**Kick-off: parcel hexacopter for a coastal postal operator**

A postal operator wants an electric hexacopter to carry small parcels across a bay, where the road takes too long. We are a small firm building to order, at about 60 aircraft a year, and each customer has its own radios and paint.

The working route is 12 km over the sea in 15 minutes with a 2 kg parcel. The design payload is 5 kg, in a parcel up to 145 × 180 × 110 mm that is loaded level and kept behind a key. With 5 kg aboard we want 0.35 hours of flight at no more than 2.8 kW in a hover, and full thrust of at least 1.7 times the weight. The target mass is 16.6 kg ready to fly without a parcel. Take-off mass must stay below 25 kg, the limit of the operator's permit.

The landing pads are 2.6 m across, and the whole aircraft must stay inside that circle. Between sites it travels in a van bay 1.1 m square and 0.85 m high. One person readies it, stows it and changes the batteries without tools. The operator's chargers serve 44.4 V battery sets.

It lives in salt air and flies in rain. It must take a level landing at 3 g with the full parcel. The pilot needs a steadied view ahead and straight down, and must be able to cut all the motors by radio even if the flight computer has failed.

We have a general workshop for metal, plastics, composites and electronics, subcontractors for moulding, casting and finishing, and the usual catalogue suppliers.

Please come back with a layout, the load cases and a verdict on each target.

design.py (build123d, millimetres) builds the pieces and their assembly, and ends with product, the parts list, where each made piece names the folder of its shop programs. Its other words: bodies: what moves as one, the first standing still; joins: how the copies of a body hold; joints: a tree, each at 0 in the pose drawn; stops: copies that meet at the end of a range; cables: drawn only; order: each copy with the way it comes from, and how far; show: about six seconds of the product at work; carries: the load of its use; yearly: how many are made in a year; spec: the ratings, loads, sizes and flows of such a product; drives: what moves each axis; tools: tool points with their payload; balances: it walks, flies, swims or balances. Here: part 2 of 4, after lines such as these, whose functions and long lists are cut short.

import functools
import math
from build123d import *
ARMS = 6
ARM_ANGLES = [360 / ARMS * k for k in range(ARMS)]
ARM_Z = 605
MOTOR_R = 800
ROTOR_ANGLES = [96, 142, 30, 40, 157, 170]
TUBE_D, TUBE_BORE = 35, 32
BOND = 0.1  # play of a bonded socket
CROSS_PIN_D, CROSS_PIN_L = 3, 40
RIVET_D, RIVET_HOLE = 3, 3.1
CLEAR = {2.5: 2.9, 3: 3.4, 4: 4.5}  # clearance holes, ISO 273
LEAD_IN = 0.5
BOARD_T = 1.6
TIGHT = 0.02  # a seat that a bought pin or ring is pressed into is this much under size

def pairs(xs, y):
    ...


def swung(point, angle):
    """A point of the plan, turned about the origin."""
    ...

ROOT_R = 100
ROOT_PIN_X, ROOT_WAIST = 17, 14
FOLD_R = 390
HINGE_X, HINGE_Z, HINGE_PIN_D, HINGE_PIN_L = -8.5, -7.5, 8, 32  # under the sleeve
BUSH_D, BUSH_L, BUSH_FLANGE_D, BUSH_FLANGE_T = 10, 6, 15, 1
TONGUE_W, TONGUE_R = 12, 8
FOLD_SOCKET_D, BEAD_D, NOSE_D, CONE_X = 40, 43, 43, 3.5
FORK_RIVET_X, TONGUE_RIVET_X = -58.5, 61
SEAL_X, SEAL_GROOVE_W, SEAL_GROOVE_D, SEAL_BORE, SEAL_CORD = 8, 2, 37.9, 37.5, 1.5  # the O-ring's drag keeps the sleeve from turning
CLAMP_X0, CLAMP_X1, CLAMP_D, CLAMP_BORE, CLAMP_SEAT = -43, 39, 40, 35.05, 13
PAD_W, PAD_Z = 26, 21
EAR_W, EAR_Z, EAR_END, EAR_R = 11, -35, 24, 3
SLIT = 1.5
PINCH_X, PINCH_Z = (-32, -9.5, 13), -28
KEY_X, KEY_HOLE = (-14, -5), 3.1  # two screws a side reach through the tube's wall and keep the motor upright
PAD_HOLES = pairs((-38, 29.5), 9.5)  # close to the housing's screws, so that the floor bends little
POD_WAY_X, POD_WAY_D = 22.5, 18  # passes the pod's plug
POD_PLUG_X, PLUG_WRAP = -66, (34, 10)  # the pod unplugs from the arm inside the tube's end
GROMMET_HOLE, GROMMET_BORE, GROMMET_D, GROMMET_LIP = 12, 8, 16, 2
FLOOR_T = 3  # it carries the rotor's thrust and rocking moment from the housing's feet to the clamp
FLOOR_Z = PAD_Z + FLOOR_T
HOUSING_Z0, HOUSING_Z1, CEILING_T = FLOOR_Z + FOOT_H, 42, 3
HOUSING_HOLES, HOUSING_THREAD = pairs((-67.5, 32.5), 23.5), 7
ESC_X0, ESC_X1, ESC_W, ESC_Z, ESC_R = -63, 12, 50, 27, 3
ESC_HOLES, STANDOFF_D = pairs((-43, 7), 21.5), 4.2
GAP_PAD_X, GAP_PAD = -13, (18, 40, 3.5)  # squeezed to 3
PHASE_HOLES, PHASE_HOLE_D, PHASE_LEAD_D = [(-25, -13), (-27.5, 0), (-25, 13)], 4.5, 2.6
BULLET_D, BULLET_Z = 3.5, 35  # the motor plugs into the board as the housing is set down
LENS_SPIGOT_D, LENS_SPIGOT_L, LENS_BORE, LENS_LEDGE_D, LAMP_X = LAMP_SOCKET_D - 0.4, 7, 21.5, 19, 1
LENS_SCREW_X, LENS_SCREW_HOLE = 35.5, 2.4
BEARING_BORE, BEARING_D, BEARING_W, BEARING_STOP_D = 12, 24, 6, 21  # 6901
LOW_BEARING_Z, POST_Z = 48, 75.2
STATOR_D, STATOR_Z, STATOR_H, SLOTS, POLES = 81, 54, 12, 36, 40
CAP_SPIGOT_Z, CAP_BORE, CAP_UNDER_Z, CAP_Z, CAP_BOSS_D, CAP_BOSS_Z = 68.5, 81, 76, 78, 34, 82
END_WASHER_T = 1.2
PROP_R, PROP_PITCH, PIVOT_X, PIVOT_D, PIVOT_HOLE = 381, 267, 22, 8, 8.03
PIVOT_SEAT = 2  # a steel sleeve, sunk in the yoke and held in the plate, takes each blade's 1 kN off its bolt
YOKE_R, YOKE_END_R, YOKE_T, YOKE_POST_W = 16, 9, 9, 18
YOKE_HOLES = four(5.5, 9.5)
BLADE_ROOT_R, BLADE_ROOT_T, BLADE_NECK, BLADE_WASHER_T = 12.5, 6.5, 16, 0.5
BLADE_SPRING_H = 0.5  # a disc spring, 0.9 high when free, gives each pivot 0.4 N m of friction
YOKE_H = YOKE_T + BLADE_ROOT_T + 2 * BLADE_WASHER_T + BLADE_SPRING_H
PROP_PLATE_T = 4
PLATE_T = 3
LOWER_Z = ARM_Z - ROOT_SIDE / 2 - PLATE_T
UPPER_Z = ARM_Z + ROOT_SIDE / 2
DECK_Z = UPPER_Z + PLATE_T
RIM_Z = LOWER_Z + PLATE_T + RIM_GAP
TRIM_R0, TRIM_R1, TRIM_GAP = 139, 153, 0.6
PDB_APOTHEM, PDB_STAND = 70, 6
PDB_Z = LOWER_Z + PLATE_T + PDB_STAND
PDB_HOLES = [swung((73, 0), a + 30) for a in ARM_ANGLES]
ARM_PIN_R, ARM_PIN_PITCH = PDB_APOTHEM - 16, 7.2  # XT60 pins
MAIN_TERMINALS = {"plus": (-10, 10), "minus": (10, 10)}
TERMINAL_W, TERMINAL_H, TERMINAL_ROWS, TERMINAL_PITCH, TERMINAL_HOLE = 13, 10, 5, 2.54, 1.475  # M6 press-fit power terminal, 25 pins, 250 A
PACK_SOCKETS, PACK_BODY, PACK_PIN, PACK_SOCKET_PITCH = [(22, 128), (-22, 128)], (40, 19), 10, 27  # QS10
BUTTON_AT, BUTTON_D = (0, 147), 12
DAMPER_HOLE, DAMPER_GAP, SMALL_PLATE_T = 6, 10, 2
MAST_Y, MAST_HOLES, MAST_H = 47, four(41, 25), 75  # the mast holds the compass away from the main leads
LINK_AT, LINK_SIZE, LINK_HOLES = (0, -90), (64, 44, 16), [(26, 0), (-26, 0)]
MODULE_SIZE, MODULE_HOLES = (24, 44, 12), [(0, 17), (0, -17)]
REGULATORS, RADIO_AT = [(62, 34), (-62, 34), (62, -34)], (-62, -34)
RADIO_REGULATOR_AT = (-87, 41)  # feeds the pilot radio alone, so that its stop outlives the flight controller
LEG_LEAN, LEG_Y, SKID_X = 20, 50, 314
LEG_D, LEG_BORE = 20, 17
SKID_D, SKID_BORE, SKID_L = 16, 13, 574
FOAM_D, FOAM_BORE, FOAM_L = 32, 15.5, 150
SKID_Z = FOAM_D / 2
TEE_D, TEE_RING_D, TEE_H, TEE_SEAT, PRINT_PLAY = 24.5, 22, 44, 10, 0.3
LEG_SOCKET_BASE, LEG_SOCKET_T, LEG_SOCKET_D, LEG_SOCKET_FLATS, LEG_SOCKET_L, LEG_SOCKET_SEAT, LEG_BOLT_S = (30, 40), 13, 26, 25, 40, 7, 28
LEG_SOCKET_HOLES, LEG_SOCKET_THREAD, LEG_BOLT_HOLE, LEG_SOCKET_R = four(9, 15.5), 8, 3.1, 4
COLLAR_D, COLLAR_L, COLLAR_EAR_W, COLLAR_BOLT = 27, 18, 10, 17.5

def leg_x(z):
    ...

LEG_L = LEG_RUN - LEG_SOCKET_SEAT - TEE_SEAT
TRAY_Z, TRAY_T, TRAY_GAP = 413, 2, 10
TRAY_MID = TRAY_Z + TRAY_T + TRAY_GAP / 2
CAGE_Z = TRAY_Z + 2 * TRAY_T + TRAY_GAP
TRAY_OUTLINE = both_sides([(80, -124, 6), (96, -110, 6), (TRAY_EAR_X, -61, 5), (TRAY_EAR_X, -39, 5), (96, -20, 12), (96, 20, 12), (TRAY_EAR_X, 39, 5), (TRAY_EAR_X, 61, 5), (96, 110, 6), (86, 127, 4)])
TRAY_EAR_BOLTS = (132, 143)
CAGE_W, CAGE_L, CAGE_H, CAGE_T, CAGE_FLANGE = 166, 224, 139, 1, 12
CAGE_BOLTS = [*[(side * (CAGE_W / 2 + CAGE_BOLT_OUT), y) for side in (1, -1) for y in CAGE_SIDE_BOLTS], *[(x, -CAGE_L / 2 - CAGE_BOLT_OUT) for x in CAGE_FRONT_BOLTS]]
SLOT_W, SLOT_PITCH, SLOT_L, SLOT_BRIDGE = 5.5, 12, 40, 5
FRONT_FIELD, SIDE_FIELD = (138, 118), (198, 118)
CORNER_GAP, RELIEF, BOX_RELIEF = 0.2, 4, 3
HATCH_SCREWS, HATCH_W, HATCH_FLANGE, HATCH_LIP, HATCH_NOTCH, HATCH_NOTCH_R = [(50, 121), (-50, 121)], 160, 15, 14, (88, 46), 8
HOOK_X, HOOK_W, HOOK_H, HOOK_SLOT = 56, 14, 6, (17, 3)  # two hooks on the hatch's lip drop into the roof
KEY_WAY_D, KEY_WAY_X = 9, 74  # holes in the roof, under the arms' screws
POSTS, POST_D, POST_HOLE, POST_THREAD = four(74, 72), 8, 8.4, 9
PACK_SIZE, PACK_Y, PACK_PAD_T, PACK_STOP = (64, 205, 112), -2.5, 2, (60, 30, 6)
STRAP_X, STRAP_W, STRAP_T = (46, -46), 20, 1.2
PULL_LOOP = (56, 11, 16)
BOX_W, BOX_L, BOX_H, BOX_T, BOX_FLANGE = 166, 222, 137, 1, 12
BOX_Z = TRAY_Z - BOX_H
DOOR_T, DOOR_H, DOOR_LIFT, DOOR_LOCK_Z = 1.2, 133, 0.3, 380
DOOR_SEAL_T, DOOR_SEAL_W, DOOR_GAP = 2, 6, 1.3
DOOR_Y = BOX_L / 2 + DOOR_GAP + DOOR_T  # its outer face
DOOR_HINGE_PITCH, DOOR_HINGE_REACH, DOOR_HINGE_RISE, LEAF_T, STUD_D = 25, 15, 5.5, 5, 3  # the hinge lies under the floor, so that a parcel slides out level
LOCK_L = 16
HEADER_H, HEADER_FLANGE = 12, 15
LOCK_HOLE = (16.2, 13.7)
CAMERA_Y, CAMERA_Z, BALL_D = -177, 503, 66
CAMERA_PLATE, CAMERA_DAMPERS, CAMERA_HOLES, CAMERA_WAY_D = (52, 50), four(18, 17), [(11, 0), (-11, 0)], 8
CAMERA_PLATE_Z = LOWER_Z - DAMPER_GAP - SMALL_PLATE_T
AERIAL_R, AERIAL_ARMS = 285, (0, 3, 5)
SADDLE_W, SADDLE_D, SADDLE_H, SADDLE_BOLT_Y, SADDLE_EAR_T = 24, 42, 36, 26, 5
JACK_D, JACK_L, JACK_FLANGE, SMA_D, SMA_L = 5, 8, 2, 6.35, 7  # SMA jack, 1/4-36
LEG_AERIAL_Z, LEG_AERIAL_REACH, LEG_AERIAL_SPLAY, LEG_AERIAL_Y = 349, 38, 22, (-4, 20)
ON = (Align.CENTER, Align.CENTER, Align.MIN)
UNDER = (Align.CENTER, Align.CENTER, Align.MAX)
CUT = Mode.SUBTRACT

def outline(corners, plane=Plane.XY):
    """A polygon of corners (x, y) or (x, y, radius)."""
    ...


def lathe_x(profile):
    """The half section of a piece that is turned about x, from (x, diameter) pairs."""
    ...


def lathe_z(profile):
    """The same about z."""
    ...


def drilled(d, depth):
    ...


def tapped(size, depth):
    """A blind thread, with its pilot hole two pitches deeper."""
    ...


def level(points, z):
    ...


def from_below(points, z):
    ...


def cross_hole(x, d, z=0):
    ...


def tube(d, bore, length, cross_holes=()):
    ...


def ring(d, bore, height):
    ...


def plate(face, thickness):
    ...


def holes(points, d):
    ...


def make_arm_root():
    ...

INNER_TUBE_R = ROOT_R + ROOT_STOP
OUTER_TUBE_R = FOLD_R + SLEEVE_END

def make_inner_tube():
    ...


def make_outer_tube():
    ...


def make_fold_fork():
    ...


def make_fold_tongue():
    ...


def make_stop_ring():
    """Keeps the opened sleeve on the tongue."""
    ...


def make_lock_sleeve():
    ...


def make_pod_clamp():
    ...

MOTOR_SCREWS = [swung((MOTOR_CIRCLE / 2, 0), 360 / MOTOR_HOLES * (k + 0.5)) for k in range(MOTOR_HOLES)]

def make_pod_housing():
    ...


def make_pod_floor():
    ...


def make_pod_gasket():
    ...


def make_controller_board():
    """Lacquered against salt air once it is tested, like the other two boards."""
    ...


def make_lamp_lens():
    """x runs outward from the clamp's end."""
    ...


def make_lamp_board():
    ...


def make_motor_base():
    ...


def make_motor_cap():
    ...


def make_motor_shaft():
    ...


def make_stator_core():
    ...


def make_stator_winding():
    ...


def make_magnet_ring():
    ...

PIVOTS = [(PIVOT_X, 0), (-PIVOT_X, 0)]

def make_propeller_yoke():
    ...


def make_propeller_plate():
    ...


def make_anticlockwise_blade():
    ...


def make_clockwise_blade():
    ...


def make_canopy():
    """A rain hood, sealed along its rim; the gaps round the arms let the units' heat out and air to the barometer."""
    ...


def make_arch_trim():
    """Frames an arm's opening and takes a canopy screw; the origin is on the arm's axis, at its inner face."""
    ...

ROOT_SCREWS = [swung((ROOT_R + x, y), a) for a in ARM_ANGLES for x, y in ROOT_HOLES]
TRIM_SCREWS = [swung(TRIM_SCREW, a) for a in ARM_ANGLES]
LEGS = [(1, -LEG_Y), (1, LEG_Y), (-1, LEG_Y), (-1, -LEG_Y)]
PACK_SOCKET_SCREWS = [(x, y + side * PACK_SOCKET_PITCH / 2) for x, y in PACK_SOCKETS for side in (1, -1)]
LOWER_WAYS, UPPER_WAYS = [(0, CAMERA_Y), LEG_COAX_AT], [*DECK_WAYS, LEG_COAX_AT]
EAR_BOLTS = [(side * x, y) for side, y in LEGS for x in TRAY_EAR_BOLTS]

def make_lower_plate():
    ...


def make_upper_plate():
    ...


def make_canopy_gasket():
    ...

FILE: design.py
def make_distribution_board():
    with BuildSketch() as sketch:
        RegularPolygon(PDB_APOTHEM, ARMS, major_radius=False, rotation=180 / ARMS)
        holes(PDB_HOLES, 3.2)
        holes([swung((ARM_PIN_R, side * ARM_PIN_PITCH / 2), a) for a in ARM_ANGLES for side in (1, -1)], 2.7)
        with PolarLocations(ARM_PIN_R + 3.65, ARMS):
            SlotOverall(2, 1, rotation=90, mode=CUT)
        with Locations(*MAIN_TERMINALS.values()), GridLocations(TERMINAL_PITCH, TERMINAL_PITCH, TERMINAL_ROWS, TERMINAL_ROWS):
            Circle(TERMINAL_HOLE / 2, mode=CUT)
    return plate(sketch.sketch, BOARD_T)


# ================================================================ Landing gear
LEANING = Location((0, 0, 0), (0, -LEG_LEAN, 0))  # z up along a +x strut


def leg_socket_section():
    with BuildSketch() as sketch:
        Circle(LEG_SOCKET_D / 2)
        Rectangle(LEG_SOCKET_D + 1, LEG_SOCKET_FLATS, mode=Mode.INTERSECT)
    return sketch.sketch


def make_leg_socket():
    """z runs up the strut, from where its axis meets the hub plate."""
    seat = Plane(LEANING.inverse())
    with BuildPart() as part:
        with BuildSketch(Plane.XY.offset(-LEG_SOCKET_T)):
            RectangleRounded(*LEG_SOCKET_BASE, LEG_SOCKET_R)
        extrude(amount=2 * LEG_SOCKET_T)
        split(bisect_by=seat, keep=Keep.BOTTOM)
        extrude(Plane.XY.offset(-LEG_SOCKET_L) * leg_socket_section(), amount=LEG_SOCKET_L - LEG_SOCKET_T)
        revolve(lathe_z([(-LEG_SOCKET_L, 0), (-LEG_SOCKET_L, LEG_D + BOND + 2 * LEAD_IN), (LEAD_IN - LEG_SOCKET_L, LEG_D + BOND), (-LEG_SOCKET_SEAT, LEG_D + BOND), (-LEG_SOCKET_SEAT, 0)]), axis=Axis.Z, mode=CUT)
        with Locations(seat), Locations(LEG_SOCKET_HOLES):
            tapped(3, LEG_SOCKET_THREAD)
        cross_hole(0, LEG_BOLT_HOLE, -LEG_BOLT_S)
    return part.part


def make_strut():
    return tube(LEG_D, LEG_BORE, LEG_L, [(LEG_BOLT_S - LEG_SOCKET_SEAT, LEG_BOLT_HOLE)])


def make_skid():
    return tube(SKID_D, SKID_BORE, SKID_L)


def make_skid_sleeve():
    return tube(FOAM_D, FOAM_BORE, FOAM_L)


def make_skid_tee():
    """z runs up the strut, y along the skid."""
    with BuildPart() as part:
        Cylinder(TEE_RING_D / 2, TEE_D + 2, rotation=(90, 0, 0))
        revolve(lathe_z([(0, 0), (0, TEE_RING_D - 1), (TEE_SEAT, TEE_D), (TEE_H - 1, TEE_D), (TEE_H, TEE_D - 1.5), (TEE_H, 0)]), axis=Axis.Z)
        with Locations((0, 0, TEE_H)):
            drilled(LEG_D + PRINT_PLAY, TEE_H - TEE_SEAT)
        cross_hole(0, SKID_D + PRINT_PLAY)
    return part.part


def collar():
    """A slit collar on a +x strut, with its pinch ears outboard."""
    with BuildPart() as part:
        with BuildSketch():
            Circle(COLLAR_D / 2)
        extrude(amount=COLLAR_L / 2, both=True)
        with BuildSketch(Plane.XZ):
            with Locations((COLLAR_BOLT / 2, 0)):
                SlotCenterToCenter(COLLAR_BOLT, 9)
        extrude(amount=COLLAR_EAR_W / 2, both=True)
    return part.part


def collar_openings():
    with BuildPart() as part:
        Cylinder(LEG_D / 2 + 0.05, 3 * COLLAR_L)
        Box(2 * COLLAR_BOLT, SLIT, 3 * COLLAR_L, align=(Align.MIN, Align.CENTER, Align.CENTER))
        with Locations((COLLAR_BOLT, 0, 0)):
            Cylinder(CLEAR[3] / 2, COLLAR_D, rotation=(90, 0, 0))
    return part.part


def make_tray_clamp():
    axis = leg_x(TRAY_MID)
    with BuildPart() as part:
        add(LEANING * collar())
        with BuildSketch():
            with Locations(((TRAY_EAR_BOLTS[0] - 6 - axis) / 2, 0)):
                RectangleRounded(axis - TRAY_EAR_BOLTS[0] + 6, 20, 4)
            holes([(x - axis, 0) for x in TRAY_EAR_BOLTS], CLEAR[3])
        extrude(amount=TRAY_GAP / 2, both=True)
        add(LEANING * collar_openings(), mode=CUT)
    return part.part


LEG_JACKS = [Location((-LEG_AERIAL_REACH, -y, -4), (180 + way * LEG_AERIAL_SPLAY, 0, 0)) * Pos(0, 0, 8) for y, way in zip(LEG_AERIAL_Y, (1, -1))]


def make_strut_aerial_clamp():
    with BuildPart() as part:
        add(LEANING * collar())
        with Locations((-LEG_AERIAL_REACH / 2, 0, 0)):
            Box(LEG_AERIAL_REACH, 12, 8)
        with Locations((-LEG_AERIAL_REACH, -sum(LEG_AERIAL_Y) / 2, 0)):
            Box(14, LEG_AERIAL_Y[1] - LEG_AERIAL_Y[0] + 12, 8)
        with Locations(LEG_JACKS):
            Cylinder(6, 12, align=UNDER)
            drilled(JACK_D + PRINT_PLAY, 24)
        add(LEANING * collar_openings(), mode=CUT)
    return part.part


def make_aerial_saddle():
    """A slit collar on an arm tube, with a seat for an aerial above and below."""
    with BuildPart() as part:
        with BuildSketch(Plane.YZ):
            Circle(SADDLE_D / 2)
        extrude(amount=SADDLE_W / 2, both=True)
        with BuildSketch():
            RectangleRounded(SADDLE_W - 1, SADDLE_W - 1, 5)
        extrude(amount=SADDLE_H, both=True)
        with BuildSketch():
            with Locations((0, SADDLE_BOLT_Y / 2)):
                SlotCenterToCenter(SADDLE_BOLT_Y, 10, rotation=90)
            holes([(0, SADDLE_BOLT_Y)], CLEAR[3])
        extrude(amount=SADDLE_EAR_T, both=True)
        Box(SADDLE_W, 2 * SADDLE_BOLT_Y, SLIT, align=(Align.CENTER, Align.MIN, Align.CENTER), mode=CUT)
        Cylinder(TUBE_D / 2 + 0.05, 2 * SADDLE_W, rotation=(0, 90, 0), mode=CUT)
        with Locations(Location(), Location((0, 0, 0), (180, 0, 0))):
            with Locations((0, 0, SADDLE_H)):
                drilled(JACK_D + PRINT_PLAY, JACK_L)
            with Locations((0, 0, SADDLE_H - JACK_L)):  # the jack's lead turns out through this
                Box(SADDLE_W, 4, 7, align=UNDER, mode=CUT)
    return part.part


# ================================================================ Tray, cage and box
STRAP_SPAN = PACK_SIZE[1] + 2
STRAP_SLOTS = [(x, PACK_Y + side * (STRAP_SPAN + STRAP_T) / 2) for side in (1, -1) for x in STRAP_X]


def tray_plan():
    with BuildSketch() as sketch:
        add(outline(TRAY_OUTLINE))
        holes(CAGE_BOLTS + EAR_BOLTS + HATCH_SCREWS, CLEAR[3])
    return sketch.sketch


def make_tray_plate():
    with BuildSketch() as sketch:
        add(tray_plan())
        holes(POSTS, CLEAR[4])
        with Locations(STRAP_SLOTS):
            SlotOverall(STRAP_W + 0.8, 4, mode=CUT)
        with Locations([(0, y) for y in (-70, -10, 50)]):  # lightening
            RectangleRounded(90, 46, 10, mode=CUT)
    return plate(sketch.sketch, TRAY_T)


def make_box_roof():
    """The tray's lower plate. It is closed over the parcel, and sheds rain beyond the box's walls."""
    return plate(tray_plan(), TRAY_T)


def vent_slots(field, lean):
    """Staggered slots at 45 degrees that fill a field about the origin: the two centres of each. lean 1 rises to the right."""
    w, h, slots = field[0] / 2 - SLOT_W / 2, field[1] / 2 - SLOT_W / 2, []
    step, root = SLOT_L + SLOT_BRIDGE, math.sqrt(2)
    for row in range(-12, 13):
        v = row * SLOT_PITCH
        low, high = max(-w * root + v, -h * root - v), min(w * root + v, h * root - v)
        for k in range(-5, 5):
            start = (k + row % 2 / 2) * step + (SLOT_BRIDGE + SLOT_W) / 2
            a, b = max(start, low), min(start + SLOT_L - SLOT_W, high)
            if b - a > 2:
                slots.append([(lean * (u - v) / root, (u + v) / root) for u in (a, b)])
    return slots


def vents(slots, plane):
    with BuildSketch(plane) as sketch:
        add([Pos((a[0] + b[0]) / 2, (a[1] + b[1]) / 2) * SlotCenterToCenter(math.dist(a, b), SLOT_W, math.degrees(math.atan2(b[1] - a[1], b[0] - a[0])), mode=Mode.PRIVATE) for a, b in slots])
    return sketch.sketch


def folded(points, t, plane):
    """The section of a strip t thick, bent square with an inside radius of t; points lie on its middle line."""
    ways = [(Vector(b) - Vector(a)).normalized() for a, b in zip(points, points[1:])]
    sides = []
    for side in (1, -1):
        corners = []
        for k, p in enumerate(points):
            near = ways[max(k - 1, 0):k + 1]
            q = Vector(p) + sum((Vector(-w.Y, w.X) for w in near), Vector()) * (side * t / 2)
            corners.append((q.X, q.Y, t if near[0].cross(near[1]).Z * side > 0 else 2 * t) if len(near) == 2 else (q.X, q.Y))
        sides.append(corners)
    return outline(sides[0] + sides[1][::-1], plane)


def hood(width, length, height, t, flange, relief):
    """Top, front and sides of one sheet, open at the rear, with flanges bent outward on z = 0."""
    x, y, top = (width - t) / 2, (length - t) / 2, height - t / 2
    foot_x, foot_y = width / 2 + flange, length / 2 + flange
    with BuildPart() as part:
        hat = folded([(-foot_x, t / 2), (-x, t / 2), (-x, top), (x, top), (x, t / 2), (foot_x, t / 2)], t, Plane.XZ.offset(-length / 2))
        extrude(hat, amount=length - relief, dir=(0, -1, 0))
        extrude(folded([(relief - length / 2, top), (-y, top), (-y, t / 2), (-foot_y, t / 2)], t, Plane.YZ), amount=width / 2 - relief, both=True)
        with Locations([(side * x, (relief - length) / 2, height / 2) for side in (1, -1)]):  # the walls reach on to close the corners
            Box(t, relief, height - 2 * relief)
        with Locations((0, -y, height / 2)):
            Box(width - 2 * t - 2 * CORNER_GAP, t, height - 2 * relief)
        with level(CAGE_BOLTS, t):
            drilled(CLEAR[3], t)
    return part.part


HATCH_Y = CAGE_L / 2 + CAGE_T + CORNER_GAP  # its inner face
HOOK_SLOTS = [(side * HOOK_X, HATCH_Y - HATCH_LIP + CAGE_T / 2) for side in (1, -1)]
KEY_WAYS = [(max(-KEY_WAY_X, min(x, KEY_WAY_X)), y) for x, y in ROOT_SCREWS if abs(x) < CAGE_W / 2 and abs(y) < CAGE_L / 2]


def cage_roof_openings():
    with BuildSketch() as sketch:
        for points, d in ((POSTS, POST_HOLE), (KEY_WAYS, KEY_WAY_D)):
            with Locations(points):
                Circle(d / 2)
        with Locations(HOOK_SLOTS):
            RectangleRounded(*HOOK_SLOT, 0.5)
    return sketch.sketch


def make_battery_cage():
    """z = 0 is the tray."""
    t = CAGE_T
    with BuildPart() as part:
        add(hood(CAGE_W, CAGE_L, CAGE_H, t, CAGE_FLANGE, RELIEF))
        extrude(vents(vent_slots(SIDE_FIELD, 1), Plane((0, 0, CAGE_H / 2), (0, 1, 0), (1, 0, 0))), amount=CAGE_W, both=True, mode=CUT)
        extrude(vents(vent_slots(FRONT_FIELD, -1), Plane((0, (t - CAGE_L) / 2, CAGE_H / 2), (1, 0, 0), (0, -1, 0))), amount=t, both=True, mode=CUT)
        extrude(Plane.XY.offset(CAGE_H) * cage_roof_openings(), amount=-t, mode=CUT)
    return part.part


HATCH_SLOTS = [s for s in vent_slots(FRONT_FIELD, -1) if not any(abs(a[0] + (b[0] - a[0]) * k / 8) < HATCH_NOTCH[0] / 2 + 7 and a[1] + (b[1] - a[1]) * k / 8 > CAGE_H / 2 - HATCH_NOTCH[1] - 7 for a, b in [s] for k in range(9))]
HATCH_LIP_FLAT = HATCH_LIP - 4 * CAGE_T  # the lip beside the hooks


def make_battery_hatch():
    """The cage's rear wall; y = 0 is its inner face"""
    t, top = CAGE_T, CAGE_H + CAGE_T / 2
    with BuildPart() as part:
        extrude(folded([(HATCH_FLANGE - t, t / 2), (t / 2, t / 2), (t / 2, top), (-HATCH_LIP_FLAT, top)], t, Plane.YZ), amount=HATCH_W / 2, both=True)
        for side in (1, -1):
            hook = [(-HATCH_LIP_FLAT, top), (t / 2 - HATCH_LIP, top), (t / 2 - HATCH_LIP, CAGE_H + t - HOOK_H)]
            extrude(folded(hook, t, Plane.YZ.offset(side * HOOK_X)), amount=HOOK_W / 2, both=True)
        extrude(vents(HATCH_SLOTS, Plane((0, 0, CAGE_H / 2), (1, 0, 0), (0, -1, 0))), amount=2 * t, both=True, mode=CUT)
        with BuildSketch(Plane.XZ):
            with Locations((0, CAGE_H)):
                RectangleRounded(HATCH_NOTCH[0], 2 * HATCH_NOTCH[1], HATCH_NOTCH_R)
        extrude(amount=2 * HATCH_LIP, both=True, mode=CUT)
        with level([(x, y - HATCH_Y) for x, y in HATCH_SCREWS], t):
            drilled(CLEAR[3], t)
    return part.part


POST_L = LOWER_Z - CAGE_Z


def make_cage_post():
    with BuildPart() as part:
        Cylinder(POST_D / 2, POST_L, align=ON)
        chamfer(part.edges().filter_by(GeomType.CIRCLE), LEAD_IN)
        with Locations((0, 0, POST_L)):
            tapped(4, POST_THREAD)
        with from_below([(0, 0)], 0):
            tapped(4, POST_THREAD)
    return part.part


def make_battery_pad():
    with BuildSketch() as sketch:
        RectangleRounded(2 * PACK_SIZE[0] - 6, PACK_SIZE[1] - 35, 6)
    return plate(sketch.sketch, PACK_PAD_T)


def make_battery_stop():
    with BuildSketch() as sketch:
        RectangleRounded(*PACK_STOP[:2], 4)
    return plate(sketch.sketch, PACK_STOP[2])


STUD_IN = DOOR_HINGE_REACH - DOOR_HINGE_RISE  # from the box's rear lower edge to the hinge's studs
FLOOR_STUDS = [(side * DOOR_HINGE_PITCH / 2, DOOR_Y - STUD_IN) for side in (1, -1)]
DOOR_STUDS = [(side * DOOR_HINGE_PITCH / 2, STUD_IN) for side in (1, -1)]


def make_parcel_box():
    """Floor, front and sides are one sheet, each wall bolted to the roof by its flange; z = 0 is the roof, and z runs down.
    The two upright corners and their upper notches are closed with seam sealer; the lower notches drain"""
    with BuildPart() as part:
        add(hood(BOX_W, BOX_L, BOX_H, BOX_T, BOX_FLANGE, BOX_RELIEF))
        with level(FLOOR_STUDS, BOX_H):
            drilled(STUD_D, BOX_T)
    return part.part


def door_plan(inset=0):
    with BuildSketch() as sketch:
        with Locations((0, DOOR_LIFT + DOOR_H / 2)):
            RectangleRounded(BOX_W - 2 * inset, DOOR_H - 2 * inset, 2 * BOX_T)
    return sketch.sketch


def make_box_door():
    """The origin is in the middle, level with the box's underside"""
    with BuildSketch() as sketch:
        add(door_plan())
        holes(DOOR_STUDS, STUD_D)
        with BuildSketch(mode=CUT):  # the lock's barrel, with its two flats
            with Locations((0, DOOR_LOCK_Z - BOX_Z)):
                Circle(LOCK_HOLE[0] / 2)
                Rectangle(LOCK_HOLE[1], LOCK_HOLE[0] + 1, mode=Mode.INTERSECT)
    return plate(sketch.sketch, DOOR_T)


def make_door_seal():
    with BuildSketch() as sketch:
        add(door_plan())
        add(door_plan(DOOR_SEAL_W), mode=CUT)
    return plate(sketch.sketch, DOOR_SEAL_T)


HEADER_W = BOX_W - 2 * BOX_T - 2 * CORNER_GAP
HEADER_RETURN = LOCK_L + 0.1 - DOOR_T - DOOR_GAP


def make_door_header():
    """The door's seal lies on its web, and the lock's cam turns in behind its lower leg; the origin is on the roof, over the box's rear edge"""
    t = BOX_T
    with BuildPart() as part:
        extrude(folded([(HEADER_FLANGE, -t / 2), (-t / 2, -t / 2), (-t / 2, t / 2 - HEADER_H), (-HEADER_RETURN, t / 2 - HEADER_H)], t, Plane.YZ), amount=HEADER_W / 2, both=True)
        with level([(x, y - BOX_L / 2) for x, y in HATCH_SCREWS], 0):
            drilled(CLEAR[3], t)
    return part.part


# ================================================================ Bought parts
HEADS = {"button": {2.5: (4.7, 1.4, 1.5), 3: (5.7, 1.65, 2), 4: (7.6, 2.2, 2.5), 5: (9.5, 2.75, 3)}, "cap": {3: (5.5, 3, 2.5), 5: (8.5, 5, 4)}}


def make_screw(kind, size, length):
    """ISO 7380 button or ISO 4762 cap head."""
    d, k, key = HEADS[kind][size]
    head = {"button": [(0.15 * k, d), (0.4 * k, 0.91 * d), (0.78 * k, 0.68 * d), (k, 0.42 * d)], "cap": [(0.9 * k, d), (k, d - 0.5)]}[kind]
    with BuildPart() as part:
        revolve(lathe_z([(-length, 0), (-length, 0.77 * size), (0.12 * size - length, size), (0, size), (0, d), *head, (k, 0)]), axis=Axis.Z)
        with BuildSketch(Plane.XY.offset(k)):
            RegularPolygon(key / 2, 6, major_radius=False)
        extrude(amount=-0.6 * k, mode=CUT)
    return part.part


def make_tapping_screw(size, length, d, k):
    with BuildPart() as part:
        revolve(lathe_z([(-length, 0), (-length, 0.2 * size), (0.8 * size - length, size), (0, size), (0, d), (0.55 * k, d), (k, 0.65 * d), (k, 0)]), axis=Axis.Z)
        with Locations((0, 0, k)):
            Box(0.5 * d, 0.12 * d, k, mode=CUT)
            Box(0.12 * d, 0.5 * d, k, mode=CUT)
    return part.part


def hexagon(flats, height, bore):
    with BuildSketch() as sketch:
        RegularPolygon(flats / 2, 6, major_radius=False)
        Circle(bore / 2, mode=CUT)
    return plate(sketch.sketch, height)


def make_lock_nut():
    size, flats, body, height = 3, 5.5, 2.4, 4
    with BuildPart() as part:
        add(hexagon(flats, body, size))
        revolve(lathe_z([(body, size), (body, 0.95 * flats), (height, 0.8 * flats), (height, size)]), axis=Axis.Z)
    return part.part


def make_thumb_screw():
    with BuildPart() as part:
        revolve(lathe_z([(-8, 0), (-8, 2.4), (-7.7, 3), (0, 3), (0, 6), (5, 6), (5, 11.4), (5.3, 12), (7.2, 12), (7.5, 11.4), (7.5, 0)]), axis=Axis.Z)
        with Locations((0, 0, 6.25)), PolarLocations(6, 34):
            Box(0.6, 0.6, 2.5, rotation=(0, 0, 45), mode=CUT)
    return part.part


def make_stud(length):
    """Flush-head clinch stud; z = 0 is the sheet's far face."""
    with BuildPart() as part:
        Cylinder(STUD_D / 2, length, align=ON)
        chamfer(part.edges().group_by(Axis.Z)[-1], 0.35)
    return part.part


def make_rivet():
    """Dome-head blind rivet, as set, with the end of its mandrel inside."""
    back = (TUBE_BORE - BEAD_D) / 2
    with BuildPart() as part:
        revolve(lathe_z([(0.4, 0), (0.4, 2), (1.3, 2), (1.05, 4), (0.45, 6.3), (0, 6.3), (0, RIVET_D), (back, RIVET_D), (back - 0.4, 4), (back - 1.2, 4.3), (back - 3, 3.2), (back - 4, 2.4), (back - 4, 0)]), axis=Axis.Z)
    return part.part


def make_cross_pin():
    with BuildPart() as part:
        Cylinder(CROSS_PIN_D / 2, CROSS_PIN_L)
        chamfer(part.edges().filter_by(GeomType.CIRCLE), 0.3)
        Hole(CROSS_PIN_D / 2 - 0.6)
        Box(0.36, CROSS_PIN_D, CROSS_PIN_L, align=(Align.CENTER, Align.MAX, Align.CENTER), mode=CUT)
    return part.part


def make_hinge_pin():
    """Coiled spring pin, as fitted; free, it is 8.4 across."""
    with BuildPart() as part:
        Cylinder((HINGE_PIN_D + TIGHT) / 2, HINGE_PIN_L, align=ON)
        chamfer(part.edges().filter_by(GeomType.CIRCLE), 0.6)
        Hole(HINGE_PIN_D / 2 - 1.5)
    return part.part


def make_hinge_bush():
    low = BUSH_FLANGE_T - BUSH_L
    with BuildPart() as part:
        revolve(lathe_z([(low, HINGE_PIN_D), (low, BUSH_D - 0.6), (low + 0.5, BUSH_D), (0, BUSH_D), (0, BUSH_FLANGE_D), (BUSH_FLANGE_T, BUSH_FLANGE_D), (BUSH_FLANGE_T, HINGE_PIN_D)]), axis=Axis.Z)
    return part.part


def make_o_ring():
    with BuildPart() as part:
        Torus((SEAL_BORE + SEAL_CORD) / 2, SEAL_CORD / 2)
    return part.part


def make_outer_race():
    with BuildPart() as part:
        revolve(lathe_z([(0, BEARING_D), (BEARING_W, BEARING_D), (BEARING_W, 20.4), (BEARING_W - 0.3, 20.4), (BEARING_W - 0.3, 15.9), (0.3, 15.9), (0.3, 20.4), (0, 20.4)]), axis=Axis.Z)
    return part.part


def make_wave_washer():
    turns = [math.radians(10 * i) for i in range(36)]
    rims = [Edge.make_spline([(r * math.cos(a), r * math.sin(a), 0.3 + 0.3 * math.cos(3 * a)) for a in turns], periodic=True) for r in (6.1, 9)]
    with BuildPart() as part:
        extrude(Face.make_surface_from_curves(*rims), amount=0.2, dir=(0, 0, 1))
    return part.part


def make_blade_spring():
    """As fitted."""
    t = 0.4
    with BuildPart() as part:
        revolve(lathe_z([(0, 16), (t, 16), (BLADE_SPRING_H, 8.2), (BLADE_SPRING_H - t, 8.2)]), axis=Axis.Z)
    return part.part


def make_cable_tie(d):
    """Drawn round a tube and the thin leads that lie on its +y side."""
    with BuildPart() as part:
        for t, mode in ((1, Mode.ADD), (0, CUT)):
            with BuildSketch():
                Circle(d / 2 + t)
                with Locations((0, d / 2 + 0.3)):
                    Circle(2.4 + t)
                make_hull()
            extrude(amount=1.25, both=True, mode=mode)
        with Locations((0, -d / 2 - 2, 0)):
            Box(5, 3.6, 4.7)
    return part.part


def make_grommet(panel):
    """z = 0 is the panel's upper face."""
    with BuildPart() as part:
        with Locations((0, 0, GROMMET_LIP / 2), (0, 0, -panel - GROMMET_LIP / 2)):
            Cylinder(GROMMET_D / 2, GROMMET_LIP)
        fillet(part.edges(), 0.4 * GROMMET_LIP)
        Cylinder(GROMMET_HOLE / 2, panel, align=UNDER)
        Hole(GROMMET_BORE / 2)
        fillet(part.edges().filter_by(GeomType.CIRCLE).filter_by(lambda e: abs(e.radius - GROMMET_BORE / 2) < 0.01), 0.2 * GROMMET_LIP)
    return part.part


CEILING_Z = HOUSING_Z1 - CEILING_T
BULLET_CUP = CEILING_Z - 1 - BULLET_Z


def make_lead_bush():
    """Seals a phase lead where it leaves the pod, and holds its plug; z = 0 is under the ceiling."""
    low = -BULLET_CUP - 0.8
    with BuildPart() as part:
        revolve(lathe_z([(-1, PHASE_LEAD_D), (-1, PHASE_HOLE_D), (low, PHASE_HOLE_D), (low, 6.5), (0, 6.5), (0, PHASE_HOLE_D), (6.5, PHASE_HOLE_D), (7, PHASE_HOLE_D - 0.8), (7, PHASE_LEAD_D)]), axis=Axis.Z)
    return part.part


def make_phase_plug():
    """3.5 mm bullet plug; z = 0 is the socket's mouth."""
    with BuildPart() as part:
        revolve(lathe_z([(-5, 0), (-5, BULLET_D - 1), (-4.5, BULLET_D), (0, BULLET_D), (0, PHASE_HOLE_D - 0.05), (BULLET_CUP, PHASE_HOLE_D - 0.05), (BULLET_CUP, 0)]), axis=Axis.Z)
    return part.part


def make_phase_socket():
    """z = 0 is its mouth; its tail is soldered into the board."""
    board = ESC_Z + BOARD_T - BULLET_Z
    with BuildPart() as part:
        revolve(lathe_z([(board - BOARD_T, 0), (board - BOARD_T, 2.9), (board, 2.9), (board, PHASE_HOLE_D), (0, PHASE_HOLE_D), (0, 0)]), axis=Axis.Z)
        drilled(BULLET_D - TIGHT, 5.5)
    return part.part


def make_damper():
    """A hollow silicone ball with a groove at each end: a 2 mm plate below z = 0, a 3 mm plate above the ball."""
    top = DAMPER_GAP + PLATE_T
    with BuildPart() as part:
        with BuildSketch(Plane.XZ):
            with BuildLine():
                Polyline((4.5, 0), (DAMPER_HOLE / 2, 0), (DAMPER_HOLE / 2, -SMALL_PLATE_T), (4, -SMALL_PLATE_T), (3.2, -SMALL_PLATE_T - 1.5), (1.5, -SMALL_PLATE_T - 1.5),
                         (1.5, top + 1.5), (3.2, top + 1.5), (4, top), (DAMPER_HOLE / 2, top), (DAMPER_HOLE / 2, DAMPER_GAP), (4.5, DAMPER_GAP))
                ThreePointArc((4.5, DAMPER_GAP), (6.5, DAMPER_GAP / 2), (4.5, 0))
            make_face()
        revolve(axis=Axis.Z)
    return part.part


def make_skid_plug():
    """Ribbed tube plug; z = 0 is the tube's end."""
    deep, skin = 11, 1.2
    with BuildPart() as part:
        Cylinder(SKID_D / 2, 3, align=ON)
        fillet(part.edges().group_by(Axis.Z)[-1], skin)
        Cylinder(SKID_BORE / 2 - skin, deep, align=UNDER)
        with Locations([(0, 0, -deep * k / 4.6) for k in range(1, 5)]):
            Cylinder(SKID_BORE / 2 + TIGHT, 0.9, align=ON)
        drilled(SKID_BORE - 4 * skin, deep)
    return part.part


def block(size, radius=0):
    with BuildPart() as part:
        Box(*size, align=ON)
        if radius:
            fillet(part.edges().filter_by(Axis.Z), radius)
    return part.part


def electronics(size, screws=(), fins=0):
    """A cased unit with tapped holes underneath, cooling ribs on top and a row of sockets in each end."""
    with BuildPart() as part:
        add(block(size, 3))
        chamfer(part.edges().group_by(Axis.Z)[-1], 1)
        if fins:
            with Locations((0, 0, size[2])), GridLocations(4, 0, fins, 1):
                Box(2, size[1] - 8, 2.5, align=UNDER, mode=CUT)
        with Locations([(0, side * size[1] / 2, size[2] / 2) for side in (1, -1)]):
            Box(size[0] - 9, 2, 4, mode=CUT)
        if screws:
            with from_below(screws, 0):
                drilled(3, 5)
    return part.part


XT60_BODY = [(-8, 0), (8, 0), (8, 5.5), (5.5, 8.4), (-8, 8.4)]
XT60_MID, XT60_PAIR = 4.2, 30


def make_arm_socket():
    """XT60I socket, lying; its mouth is at x = 16."""
    with BuildPart() as part:
        extrude(outline(XT60_BODY, Plane.YZ), amount=16, dir=(1, 0, 0))
        extrude(outline([(-7, 1), (7, 1), (7, 5), (5, 7.4), (-7, 7.4)], Plane.YZ.offset(16)), amount=8, dir=(-1, 0, 0), mode=CUT)
    return part.part


def make_arm_plug():
    with BuildPart() as part:
        extrude(outline(XT60_BODY, Plane.YZ.offset(16)), amount=XT60_PAIR - 16, dir=(1, 0, 0))
        extrude(outline([(-7 - TIGHT, 1), (7 + TIGHT, 1), (7 + TIGHT, 5), (5, 7.4), (-7 - TIGHT, 7.4)], Plane.YZ.offset(16)), amount=8, dir=(-1, 0, 0))
    return part.part


def make_plug_wrap():
    """Foam that keeps the pod's socket from rattling, and water out of the tube."""
    with BuildPart() as part:
        with BuildSketch(Plane.YZ):
            with Locations((0, XT60_MID)):
                Circle(PLUG_WRAP[0] / 2)
            add(outline(XT60_BODY), mode=CUT)
        extrude(amount=PLUG_WRAP[1])
    return part.part


def pack_key(inset):
    x, y = PACK_BODY[0] / 2 - inset, PACK_BODY[1] / 2 - inset
    return outline([(-x, -y, 5), (x - 5, -y), (x, 5 - y), (x, y - 5), (x - 5, y), (-x, y, 5)])


PACK_SOCKET_HOLES = [(0, side * PACK_SOCKET_PITCH / 2) for side in (1, -1)]
PACK_SOCKET_H, PACK_PLUG_H = 16, 24


def make_pack_socket():
    """QS10 panel socket; its two ears lie on z = 0 and its mouth opens downward."""
    with BuildPart() as part:
        add(block((14, PACK_SOCKET_PITCH + 7, 5), 4))
        extrude(Pos(0, 0, -PLATE_T) * pack_key(0), amount=PLATE_T + PACK_SOCKET_H, dir=(0, 0, 1))
        extrude(Pos(0, 0, -PLATE_T) * pack_key(1.5), amount=14, dir=(0, 0, 1), mode=CUT)
        with Locations(PACK_SOCKET_HOLES):
            Hole(2.5 / 2)
    return part.part


def make_pack_plug():
    with BuildPart() as part:
        extrude(Pos(0, 0, -PLATE_T) * pack_key(1.5 - TIGHT), amount=14, dir=(0, 0, 1))
        extrude(Pos(0, 0, -PLATE_T) * pack_key(0), amount=PACK_PLUG_H, dir=(0, 0, -1))
    return part.part


def make_arming_button():
    with BuildPart() as part:
        revolve(lathe_z([(-3, 0), (-3, 8), (-1.5, 8), (-1.5, 13), (0, 14), (0, BUTTON_D), (13, BUTTON_D), (13, 9), (17, 9), (17, 0)]), axis=Axis.Z)
    return part.part


def make_battery():
    """A pack, with the webbing loop that it is drawn out by."""
    width, reach, height = PULL_LOOP
    with BuildPart() as part:
        Box(*PACK_SIZE, align=ON)
        fillet(part.edges().filter_by(Axis.Y), 4)
        with BuildSketch(Plane.XY.offset(PACK_SIZE[2] / 2)):
            with Locations((0, PACK_SIZE[1] / 2)):
                RectangleRounded(width, 2 * reach, 6)
                RectangleRounded(width - 2 * STRAP_T, 2 * (reach - STRAP_T), 6 - STRAP_T, mode=CUT)
        extrude(amount=-height)
    return part.part


def make_battery_strap():
    """Runs lengthwise round a pack and the tray's upper plate, and closes at the rear, behind the hatch."""
    width, height = STRAP_SPAN, PACK_SIZE[2] + PACK_PAD_T + TRAY_T
    with BuildPart() as part:
        with BuildSketch(Plane.YZ):
            with Locations((0, height / 2)):
                RectangleRounded(width + 2 * STRAP_T, height + 2 * STRAP_T, 1 + STRAP_T)
                RectangleRounded(width, height, 1, mode=CUT)
        extrude(amount=STRAP_W / 2, both=True)
    return part.part


def make_aerial_jack():
    with BuildPart() as part:
        revolve(lathe_z([(-JACK_L, 0), (-JACK_L, JACK_D), (0, JACK_D), (0, 9), (JACK_FLANGE, 9), (JACK_FLANGE, SMA_D), (JACK_FLANGE + SMA_L, SMA_D), (JACK_FLANGE + SMA_L, 0)]), axis=Axis.Z)
    return part.part


def make_rod_aerial():
    with BuildPart() as part:
        revolve(lathe_z([(SMA_L + 1, 0), (SMA_L + 1, SMA_D), (0, SMA_D), (0, 11), (28, 11), (32, 9.5), (127, 8), (130, 5), (130, 0)]), axis=Axis.Z)
    return part.part


def make_satellite_aerial():
    with BuildPart() as part:
        revolve(lathe_z([(SMA_L + 1, 0), (SMA_L + 1, SMA_D), (0, SMA_D), (0, 23), (13, 23), (15, 20), (52, 20), (53, 18), (53, 0)]), axis=Axis.Z)
    return part.part


# The gimbal's four parts have their origin at the ball's centre
GIMBAL_TOP = CAMERA_PLATE_Z - CAMERA_Z

def make_gimbal_base():
    with BuildPart() as part:
        revolve(lathe_z([(43, 0), (43, 36), (45, 40), (GIMBAL_TOP - 5, 40), (GIMBAL_TOP - 4, 32), (GIMBAL_TOP, 32), (GIMBAL_TOP, 0)]), axis=Axis.Z)
        with level(CAMERA_HOLES, GIMBAL_TOP):
            drilled(3, 6)
    return part.part


def make_gimbal_pan_arm():
    with BuildPart() as part:
        with Locations((0, 0, 37)):
            Cylinder(17, 5.9, align=ON)
        extrude(outline([(0, 37), (43, 37, 16), (43, 0), (53, 0), (53, 42.5, 22), (0, 42.5)], Plane.YZ), amount=9, both=True)
        with Locations(Location((0, 41.1, 0), (-90, 0, 0))):
            Cylinder(16, 13, align=ON)
    return part.part


def make_gimbal_roll_arm():
    with BuildPart() as part:
        with BuildSketch():
            Circle(40)
            Circle(BALL_D / 2 + 1.5, mode=CUT)
            Rectangle(45, 45, align=(Align.MIN, Align.MIN), mode=Mode.INTERSECT)
        extrude(amount=7, both=True)
        with Locations(Location((0, 35, 0), (-90, 0, 0))):
            Cylinder(15, 6, align=ON)
        revolve(lathe_x([(27.1, 0), (27.1, 36), (34, 34), (36, 30), (36, 20), (38, 20), (38, 0)]), axis=Axis.X)
    return part.part


def make_camera_ball():
    with BuildPart() as part:
        Sphere(BALL_D / 2)
        split(bisect_by=Plane.YZ.offset(27), keep=Keep.BOTTOM)
        with Locations(Location((0, -BALL_D / 2, 0), (90, 0, 0))):
            drilled(22, 3)
    return part.part


def hinge_leaf(side, low, high):
    """The hinge's axis is y; opened flat, its leaves lie on z = -DOOR_HINGE_RISE."""
    rise, root = DOOR_HINGE_RISE, DOOR_HINGE_RISE + 0.3
    end = DOOR_HINGE_REACH + 6
    with BuildPart() as part:
        with Locations((side * (root + end) / 2, 0, -rise)):
            Box(end - root, 40, LEAF_T, align=ON)
        fillet(part.edges().filter_by(Axis.Z).sort_by(lambda e: side * e.center().X)[-2:], 3)
        with Locations((side * root / 2, (low + high) / 2, -rise)):
            Box(root, high - low, LEAF_T, align=ON)
        with Locations(Location((0, (low + high) / 2, 0), (90, 0, 0))):
            Cylinder(rise, high - low)
            Cylinder(2.52, high - low, mode=CUT)
        with Locations(pairs([side * DOOR_HINGE_REACH], DOOR_HINGE_PITCH / 2)):
            Hole(CLEAR[3] / 2)
    return part.part


def make_door_hinge_pin():
    with BuildPart() as part:
        Cylinder(2.5, 39, rotation=(90, 0, 0))
    return part.part


def make_lock_barrel():
    with BuildPart() as part:
        Cylinder(8, LOCK_L, align=UNDER)
        Box(16, 13.5, 2 * LOCK_L, mode=Mode.INTERSECT)
        Cylinder(9.5, 2, align=ON)
        chamfer(part.edges().group_by(Axis.Z)[-1], 0.8)
        Hole(5.55)
    return part.part


def make_lock_plug():
    with BuildPart() as part:
        with Locations((0, 0, 2)):
            Cylinder(5.5, 18.2, align=UNDER)
            Box(2.3, 6.8, 33, mode=CUT)
        with BuildSketch(Plane.XY.offset(-18.2)):
            Circle(6.5)
            Rectangle(30, 13, align=(Align.MIN, Align.CENTER))
        extrude(amount=2)
        fillet(part.edges().filter_by(Axis.Z).group_by(Axis.X)[-1], 3)
        for side in (1, -1):  # the cam's ramps draw the door on to its seal
            extrude(outline([(side * 2.5, -16.2), (side * 6.5, -16.2), (side * 6.5, -17.4)], Plane.YZ.offset(10)), amount=20, dir=(1, 0, 0), mode=CUT)
        with BuildSketch(Plane.XY.offset(-21.7)):
            RegularPolygon(3.5, 6, major_radius=False)
        extrude(amount=3.5)
    return part.part


def make_barrel_nut():
    with BuildPart() as part:
        with BuildSketch(Plane.XY.offset(-4.5)):
            RegularPolygon(9.5, 6, major_radius=False)
            Circle(8.05, mode=CUT)
        extrude(amount=2.5)
    return part.part


# ================================================================ Places
def turn(x=0, y=0, z=0):
    return Location((0, 0, 0), (x, y, z))


FLIP = turn(x=180)
ARM_AT = [Location((0, 0, ARM_Z), (0, 0, a)) for a in ARM_ANGLES]
FOLD_AT = [at * Pos(FOLD_R, 0, 0) for at in ARM_AT]
POD_AT = [at * Pos(MOTOR_R, 0, 0) for at in ARM_AT]
ROTOR_AT = [at * turn(z=rest - a) for at, a, rest in zip(POD_AT, ARM_ANGLES, ROTOR_ANGLES)]
BLADE_Z = CAP_BOSS_Z + YOKE_T + BLADE_WASHER_T + BLADE_ROOT_T / 2
PIVOT_SEAT_Z, PROP_TOP = CAP_BOSS_Z + YOKE_T - PIVOT_SEAT, CAP_BOSS_Z + YOKE_H + PROP_PLATE_T
PIVOT_AT = [[at * turn(z=a) * Pos(PIVOT_X, 0, BLADE_Z) for a in (0, 180)] for at in ROTOR_AT]
LEG_SIDE = [Location((0, y, 0), (0, 0, 90 - 90 * side)) for side, y in LEGS]
SKID_AT = [Location((side * SKID_X, 0, SKID_Z), (0, 0, 90)) for side in (1, -1)]
SADDLE_AT = [ARM_AT[k] * Pos(AERIAL_R, 0, 0) for k in AERIAL_ARMS]
GIMBAL_AT = Pos(0, CAMERA_Y, CAMERA_Z)
DOOR_HINGE_AT = Location(Plane((0, DOOR_Y + DOOR_HINGE_RISE, BOX_Z - DOOR_HINGE_RISE), (0, 0, 1), (0, 1, 0)))
FIXED_LEAF_AT = DOOR_HINGE_AT * turn(y=-90)
LEAVES = [(FIXED_LEAF_AT, pairs([-DOOR_HINGE_REACH], DOOR_HINGE_PITCH / 2), BOX_T), (DOOR_HINGE_AT, pairs([DOOR_HINGE_REACH], DOOR_HINGE_PITCH / 2), DOOR_T)]
DOOR_LOCK_AT = Location(Plane((0, DOOR_Y, DOOR_LOCK_Z), (0, 0, 1), (0, 1, 0)))


def on_leg(k, z):
    return LEG_SIDE[k] * Pos(leg_x(z), 0, z)


def at(points, z, place=Location()):
    return [place * Pos(x, y, z) for x, y in points]


def each(places, local):
    """Every local place on each of the places."""
    return [place * spot for place in places for spot in local]


def either_side(xs, d):
    """Places on both flanks of a round piece that lies along x, with z pointing outward."""
    return [Location((x, side * d / 2, 0), (-90 * side, 0, 0)) for x in xs for side in (1, -1)]


LEG_AERIAL_AT = on_leg(3, LEG_AERIAL_Z)
COLLAR_AT = [*[on_leg(k, TRAY_MID) * LEANING for k in range(len(LEGS))], LEG_AERIAL_AT * LEANING]
JACK_AT = [SADDLE_AT[0] * Pos(0, 0, SADDLE_H), SADDLE_AT[1] * Pos(0, 0, SADDLE_H), SADDLE_AT[0] * FLIP * Pos(0, 0, SADDLE_H), SADDLE_AT[2] * FLIP * Pos(0, 0, SADDLE_H),
           *each([LEG_AERIAL_AT], LEG_JACKS)]
LOWER_TOP, TRAY_UNDER = LOWER_Z + PLATE_T, CAGE_Z - TRAY_T
MAST_TOP = DECK_Z + MAST_H
PACK_Z = CAGE_Z + PACK_PAD_T

if __name__ == "__main__":
    m3x5, m3x6, m3x8, m3x10, m3x16, m3x20, m3x25, m3x30 = (make_screw("button", 3, length) for length in (5, 6, 8, 10, 16, 20, 25, 30))
    m25x8, m4x10, m5x8 = (make_screw("button", *size) for size in ((2.5, 8), (4, 10), (5, 8)))
    cap3x12, cap3x25, cap5x25 = (make_screw("cap", *size) for size in ((3, 12), (3, 25), (5, 25)))
    nut3, rivet, stud, clinch_standoff = make_lock_nut(), make_rivet(), make_stud(12), ring(STANDOFF_D, 3, ESC_Z - PAD_Z)
    root, inner_tube, outer_tube, fork, tongue, sleeve = make_arm_root(), make_inner_tube(), make_outer_tube(), make_fold_fork(), make_fold_tongue(), make_lock_sleeve()
    stop_ring, cross_pin, hinge_pin, bush, o_ring, trim = make_stop_ring(), make_cross_pin(), make_hinge_pin(), make_hinge_bush(), make_o_ring(), make_arch_trim()
    clamp, floor, pod_gasket, housing, controller = make_pod_clamp(), make_pod_floor(), make_pod_gasket(), make_pod_housing(), make_controller_board()
    lead_bush, grommet, gap_pad, lens, lamp = make_lead_bush(), make_grommet(FLOOR_T), block(GAP_PAD), make_lamp_lens(), make_lamp_board()
    phase_plug, phase_socket, plug_wrap = make_phase_plug(), make_phase_socket(), make_plug_wrap()
    lens_screw, canopy_screw = make_tapping_screw(2.2, 9.5, 4, 1.8), make_tapping_screw(2.9, 13, 5.5, 2.4)
    base, cap, shaft, core, winding, magnets = make_motor_base(), make_motor_cap(), make_motor_shaft(), make_stator_core(), make_stator_winding(), make_magnet_ring()
    outer_race, inner_race, wave_washer, end_washer = make_outer_race(), ring(15.8, BEARING_BORE, BEARING_W), make_wave_washer(), ring(15, 5.3, END_WASHER_T)
    yoke, prop_plate, blade_washer, bolt_washer = make_propeller_yoke(), make_propeller_plate(), ring(17, 8.2, BLADE_WASHER_T), ring(10, 5.3, 1)
    pivot_sleeve = ring(PIVOT_D, 5.3, PROP_TOP - PIVOT_SEAT_Z)
    clockwise, anticlockwise, blade_spring = make_clockwise_blade(), make_anticlockwise_blade(), make_blade_spring()
    hub_grommet, arm_tie, strut_tie = make_grommet(PLATE_T), make_cable_tie(TUBE_D), make_cable_tie(LEG_D)
    leg_socket, strut, tee, skid, skid_sleeve, skid_plug = make_leg_socket(), make_strut(), make_skid_tee(), make_skid(), make_skid_sleeve(), make_skid_plug()
    tray_clamp, post, battery, strap = make_tray_clamp(), make_cage_post(), make_battery(), make_battery_strap()
    threaded_spacer, thumb_screw = ring(6, 3, TRAY_GAP), make_thumb_screw()
    board_standoff, mast_standoff, damper = ring(6, 3.2, PDB_STAND), ring(6, 3, MAST_H), make_damper()
    arm_socket, arm_plug, pack_socket, pack_plug = make_arm_socket(), make_arm_plug(), make_pack_socket(), make_pack_plug()
    saddle, jack, rod_aerial, satellite_aerial = make_aerial_saddle(), make_aerial_jack(), make_rod_aerial(), make_satellite_aerial()
    regulator = electronics(MODULE_SIZE, MODULE_HOLES, 4)
    bearings = each(POD_AT, [Pos(0, 0, LOW_BEARING_Z), Pos(0, 0, POST_Z - BEARING_W)])
    sockets = [turn(z=a) * Pos(ARM_PIN_R, 0, PDB_Z + BOARD_T) for a in ARM_ANGLES]
    pod_sockets = each(POD_AT, [Pos(POD_PLUG_X, 0, -XT60_MID)])

    assembly = Compound(children=[
        Pos(0, 0, LOWER_Z) * make_lower_plate(),  # Lower plate-1
        Pos(0, 0, UPPER_Z) * make_upper_plate(),  # Upper plate-1
        Pos(0, 0, LOWER_TOP) * make_canopy_gasket(),  # Canopy gasket-1
        Pos(0, 0, RIM_Z) * make_canopy(),  # Canopy-1
        *[p * Pos(TRIM_R0, 0, 0) * trim for p in ARM_AT],  # Arch trim
        *[p * FLIP * canopy_screw for p in at(TRIM_SCREWS, LOWER_Z)],  # Canopy screw
        *[p * Pos(ROOT_R, 0, 0) * root for p in ARM_AT],  # Arm root
        *[p * FLIP * m4x10 for p in at(ROOT_SCREWS, LOWER_Z)],  # Lower root screw
        *[p * m4x10 for p in at(ROOT_SCREWS, DECK_Z)],  # Upper root screw

        *[p * Pos(INNER_TUBE_R, 0, 0) * inner_tube for p in ARM_AT],  # Inner tube
        *[p * fork for p in FOLD_AT],  # Fold fork
        *[p * Pos(SEAL_X, 0, 0) * turn(y=90) * o_ring for p in FOLD_AT],  # Lock O-ring
        *[p * Pos(HINGE_X, HINGE_PIN_L / 2, HINGE_Z) * turn(x=90) * hinge_pin for p in FOLD_AT],  # Hinge pin
        *[p * bush for p in each(FOLD_AT, [Location((HINGE_X, s * TONGUE_W / 2, HINGE_Z), (-90 * s, 0, 0)) for s in (1, -1)])],  # Hinge bush
        *[p * tongue for p in FOLD_AT],  # Fold tongue
        *[p * sleeve for p in FOLD_AT],  # Lock sleeve
        *[p * stop_ring for p in FOLD_AT],  # Stop ring
        *[p * Pos(OUTER_TUBE_R, 0, 0) * outer_tube for p in ARM_AT],  # Outer tube
        *[p * Pos(ROOT_R + ROOT_PIN_X, 0, 0) * turn(x=90) * cross_pin for p in ARM_AT],  # Cross pin
        *[p * rivet for p in each(FOLD_AT, either_side((FORK_RIVET_X, TONGUE_RIVET_X), BEAD_D))],  # Fold rivet
        *[p * arm_socket for p in pod_sockets],  # Pod socket
        *[p * plug_wrap for p in pod_sockets],  # Plug wrap
        *[p * arm_plug for p in pod_sockets],  # Pod plug

        *[p * clamp for p in POD_AT],  # Pod clamp
        *[p * cap3x12 for p in each(POD_AT, [Location((x, EAR_W / 2, PINCH_Z), (-90, 0, 0)) for x in PINCH_X])],  # Pinch screw
        *[p * m3x5 for p in each(POD_AT, either_side(KEY_X, CLAMP_D))],  # Key screw
        *[p * Pos(0, 0, PAD_Z) * floor for p in POD_AT],  # Pod floor
        *[p * clinch_standoff for p in each(POD_AT, at(ESC_HOLES, PAD_Z))],  # Controller standoff
        *[p * m3x8 for p in each(POD_AT, at(PAD_HOLES, FLOOR_Z))],  # Floor screw
        *[p * Pos(POD_WAY_X, 0, FLOOR_Z) * grommet for p in POD_AT],  # Pod grommet
        *[p * Pos(GAP_PAD_X, 0, FLOOR_Z) * gap_pad for p in POD_AT],  # Gap pad
        *[p * Pos(0, 0, FLOOR_Z) * pod_gasket for p in POD_AT],  # Pod gasket
        *[p * housing for p in POD_AT],  # Pod housing
        *[p * FLIP * m3x8 for p in each(POD_AT, at(HOUSING_HOLES, PAD_Z))],  # Housing screw
        *[p * Pos(0, 0, ESC_Z) * controller for p in POD_AT],  # Controller board
        *[p * m3x5 for p in each(POD_AT, at(ESC_HOLES, ESC_Z + BOARD_T))],  # Controller screw
        *[p * phase_socket for p in each(POD_AT, at(PHASE_HOLES, BULLET_Z))],  # Phase socket
        *[p * phase_plug for p in each(POD_AT, at(PHASE_HOLES, BULLET_Z))],  # Phase plug
        *[p * Pos(CLAMP_X1, 0, 0) * lens for p in POD_AT],  # Lamp lens
        *[p * Pos(CLAMP_X1 + LAMP_X, 0, 0) * turn(y=90) * lamp for p in POD_AT],  # Lamp board
        *[p * lens_screw for p in each(POD_AT, either_side([LENS_SCREW_X], CLAMP_D))],  # Lens screw

        *[p * base for p in POD_AT],  # Motor base
        *[p * FLIP * m4x10 for p in each(POD_AT, at(MOTOR_SCREWS, CEILING_Z))],  # Motor screw
        *[p * lead_bush for p in each(POD_AT, at(PHASE_HOLES, CEILING_Z))],  # Lead bush
        *[p * Pos(0, 0, STATOR_Z) * core for p in POD_AT],  # Stator core
        *[p * Pos(0, 0, STATOR_Z) * winding for p in POD_AT],  # Stator winding
        *[p * outer_race for p in bearings],  # Bearing outer ring
        *[p * inner_race for p in bearings],  # Bearing inner ring
        *[p * Pos(0, 0, POST_Z) * wave_washer for p in ROTOR_AT],  # Wave washer
        *[p * shaft for p in ROTOR_AT],  # Motor shaft
        *[p * Pos(0, 0, LOW_BEARING_Z - END_WASHER_T) * end_washer for p in ROTOR_AT],  # Shaft washer
        *[p * Pos(0, 0, LOW_BEARING_Z - END_WASHER_T) * FLIP * m5x8 for p in ROTOR_AT],  # Shaft screw
        *[p * cap for p in ROTOR_AT],  # Motor cap
        *[p * magnets for p in ROTOR_AT],  # Magnet ring
        *[p * Pos(0, 0, CAP_BOSS_Z) * yoke for p in ROTOR_AT],  # Propeller yoke
        *[p * Pos(0, 0, CAP_BOSS_Z + YOKE_H) * prop_plate for p in ROTOR_AT],  # Propeller plate
        *[p * cap3x25 for p in each(ROTOR_AT, at(YOKE_HOLES, PROP_TOP))],  # Propeller screw
        *[p * pivot_sleeve for p in each(ROTOR_AT, at(PIVOTS, PIVOT_SEAT_Z))],  # Pivot sleeve
        *[p * bolt_washer for p in each(ROTOR_AT, at(PIVOTS, PROP_TOP))],  # Bolt washer
        *[p * cap5x25 for p in each(ROTOR_AT, at(PIVOTS, PROP_TOP + 1))],  # Blade bolt
        *[p * blade_washer for pivots in PIVOT_AT for p in each(pivots, [Pos(0, 0, -BLADE_ROOT_T / 2 - BLADE_WASHER_T), Pos(0, 0, BLADE_ROOT_T / 2)])],  # Blade washer
        *[p * Pos(0, 0, BLADE_ROOT_T / 2 + BLADE_WASHER_T) * blade_spring for pivots in PIVOT_AT for p in pivots],  # Blade spring
        *[p * clockwise for pivots in PIVOT_AT[1::2] for p in pivots],  # Clockwise blade
        *[p * anticlockwise for pivots in PIVOT_AT[0::2] for p in pivots],  # Anticlockwise blade

        Pos(0, 0, PDB_Z) * make_distribution_board(),  # Distribution board-1
        *[p * board_standoff for p in at(PDB_HOLES, LOWER_TOP)],  # Board spacer
        *[p * FLIP * m3x16 for p in at(PDB_HOLES, LOWER_Z)],  # Board screw
        *[p * nut3 for p in at(PDB_HOLES, PDB_Z + BOARD_T)],  # Board nut
        *[p * hub_grommet for p in [*at(LOWER_WAYS, LOWER_TOP), *at(UPPER_WAYS, DECK_Z)]],  # Hub grommet
        *[p * arm_socket for p in sockets],  # Arm socket
        *[p * arm_plug for p in sockets],  # Arm plug
        *[p * pack_socket for p in at(PACK_SOCKETS, LOWER_TOP)],  # Pack socket
        *[p * pack_plug for p in at(PACK_SOCKETS, LOWER_TOP)],  # Pack plug
        *[p * FLIP * m25x8 for p in at(PACK_SOCKET_SCREWS, LOWER_Z)],  # Socket screw
        Pos(*BUTTON_AT, LOWER_Z) * make_arming_button(),  # Arming button-1
        Pos(*BUTTON_AT, LOWER_TOP) * hexagon(14, 2, BUTTON_D),  # Button nut-1
        *[p * regulator for p in at([*REGULATORS[:2], RADIO_REGULATOR_AT], DECK_Z)],  # Five volt regulator
        Pos(*REGULATORS[2], DECK_Z) * regulator,  # Twelve volt regulator-1
        Pos(*RADIO_AT, DECK_Z) * electronics(MODULE_SIZE, MODULE_HOLES),  # Pilot radio-1
        Pos(*LINK_AT, DECK_Z) * electronics(LINK_SIZE, LINK_HOLES, 13),  # Data link-1
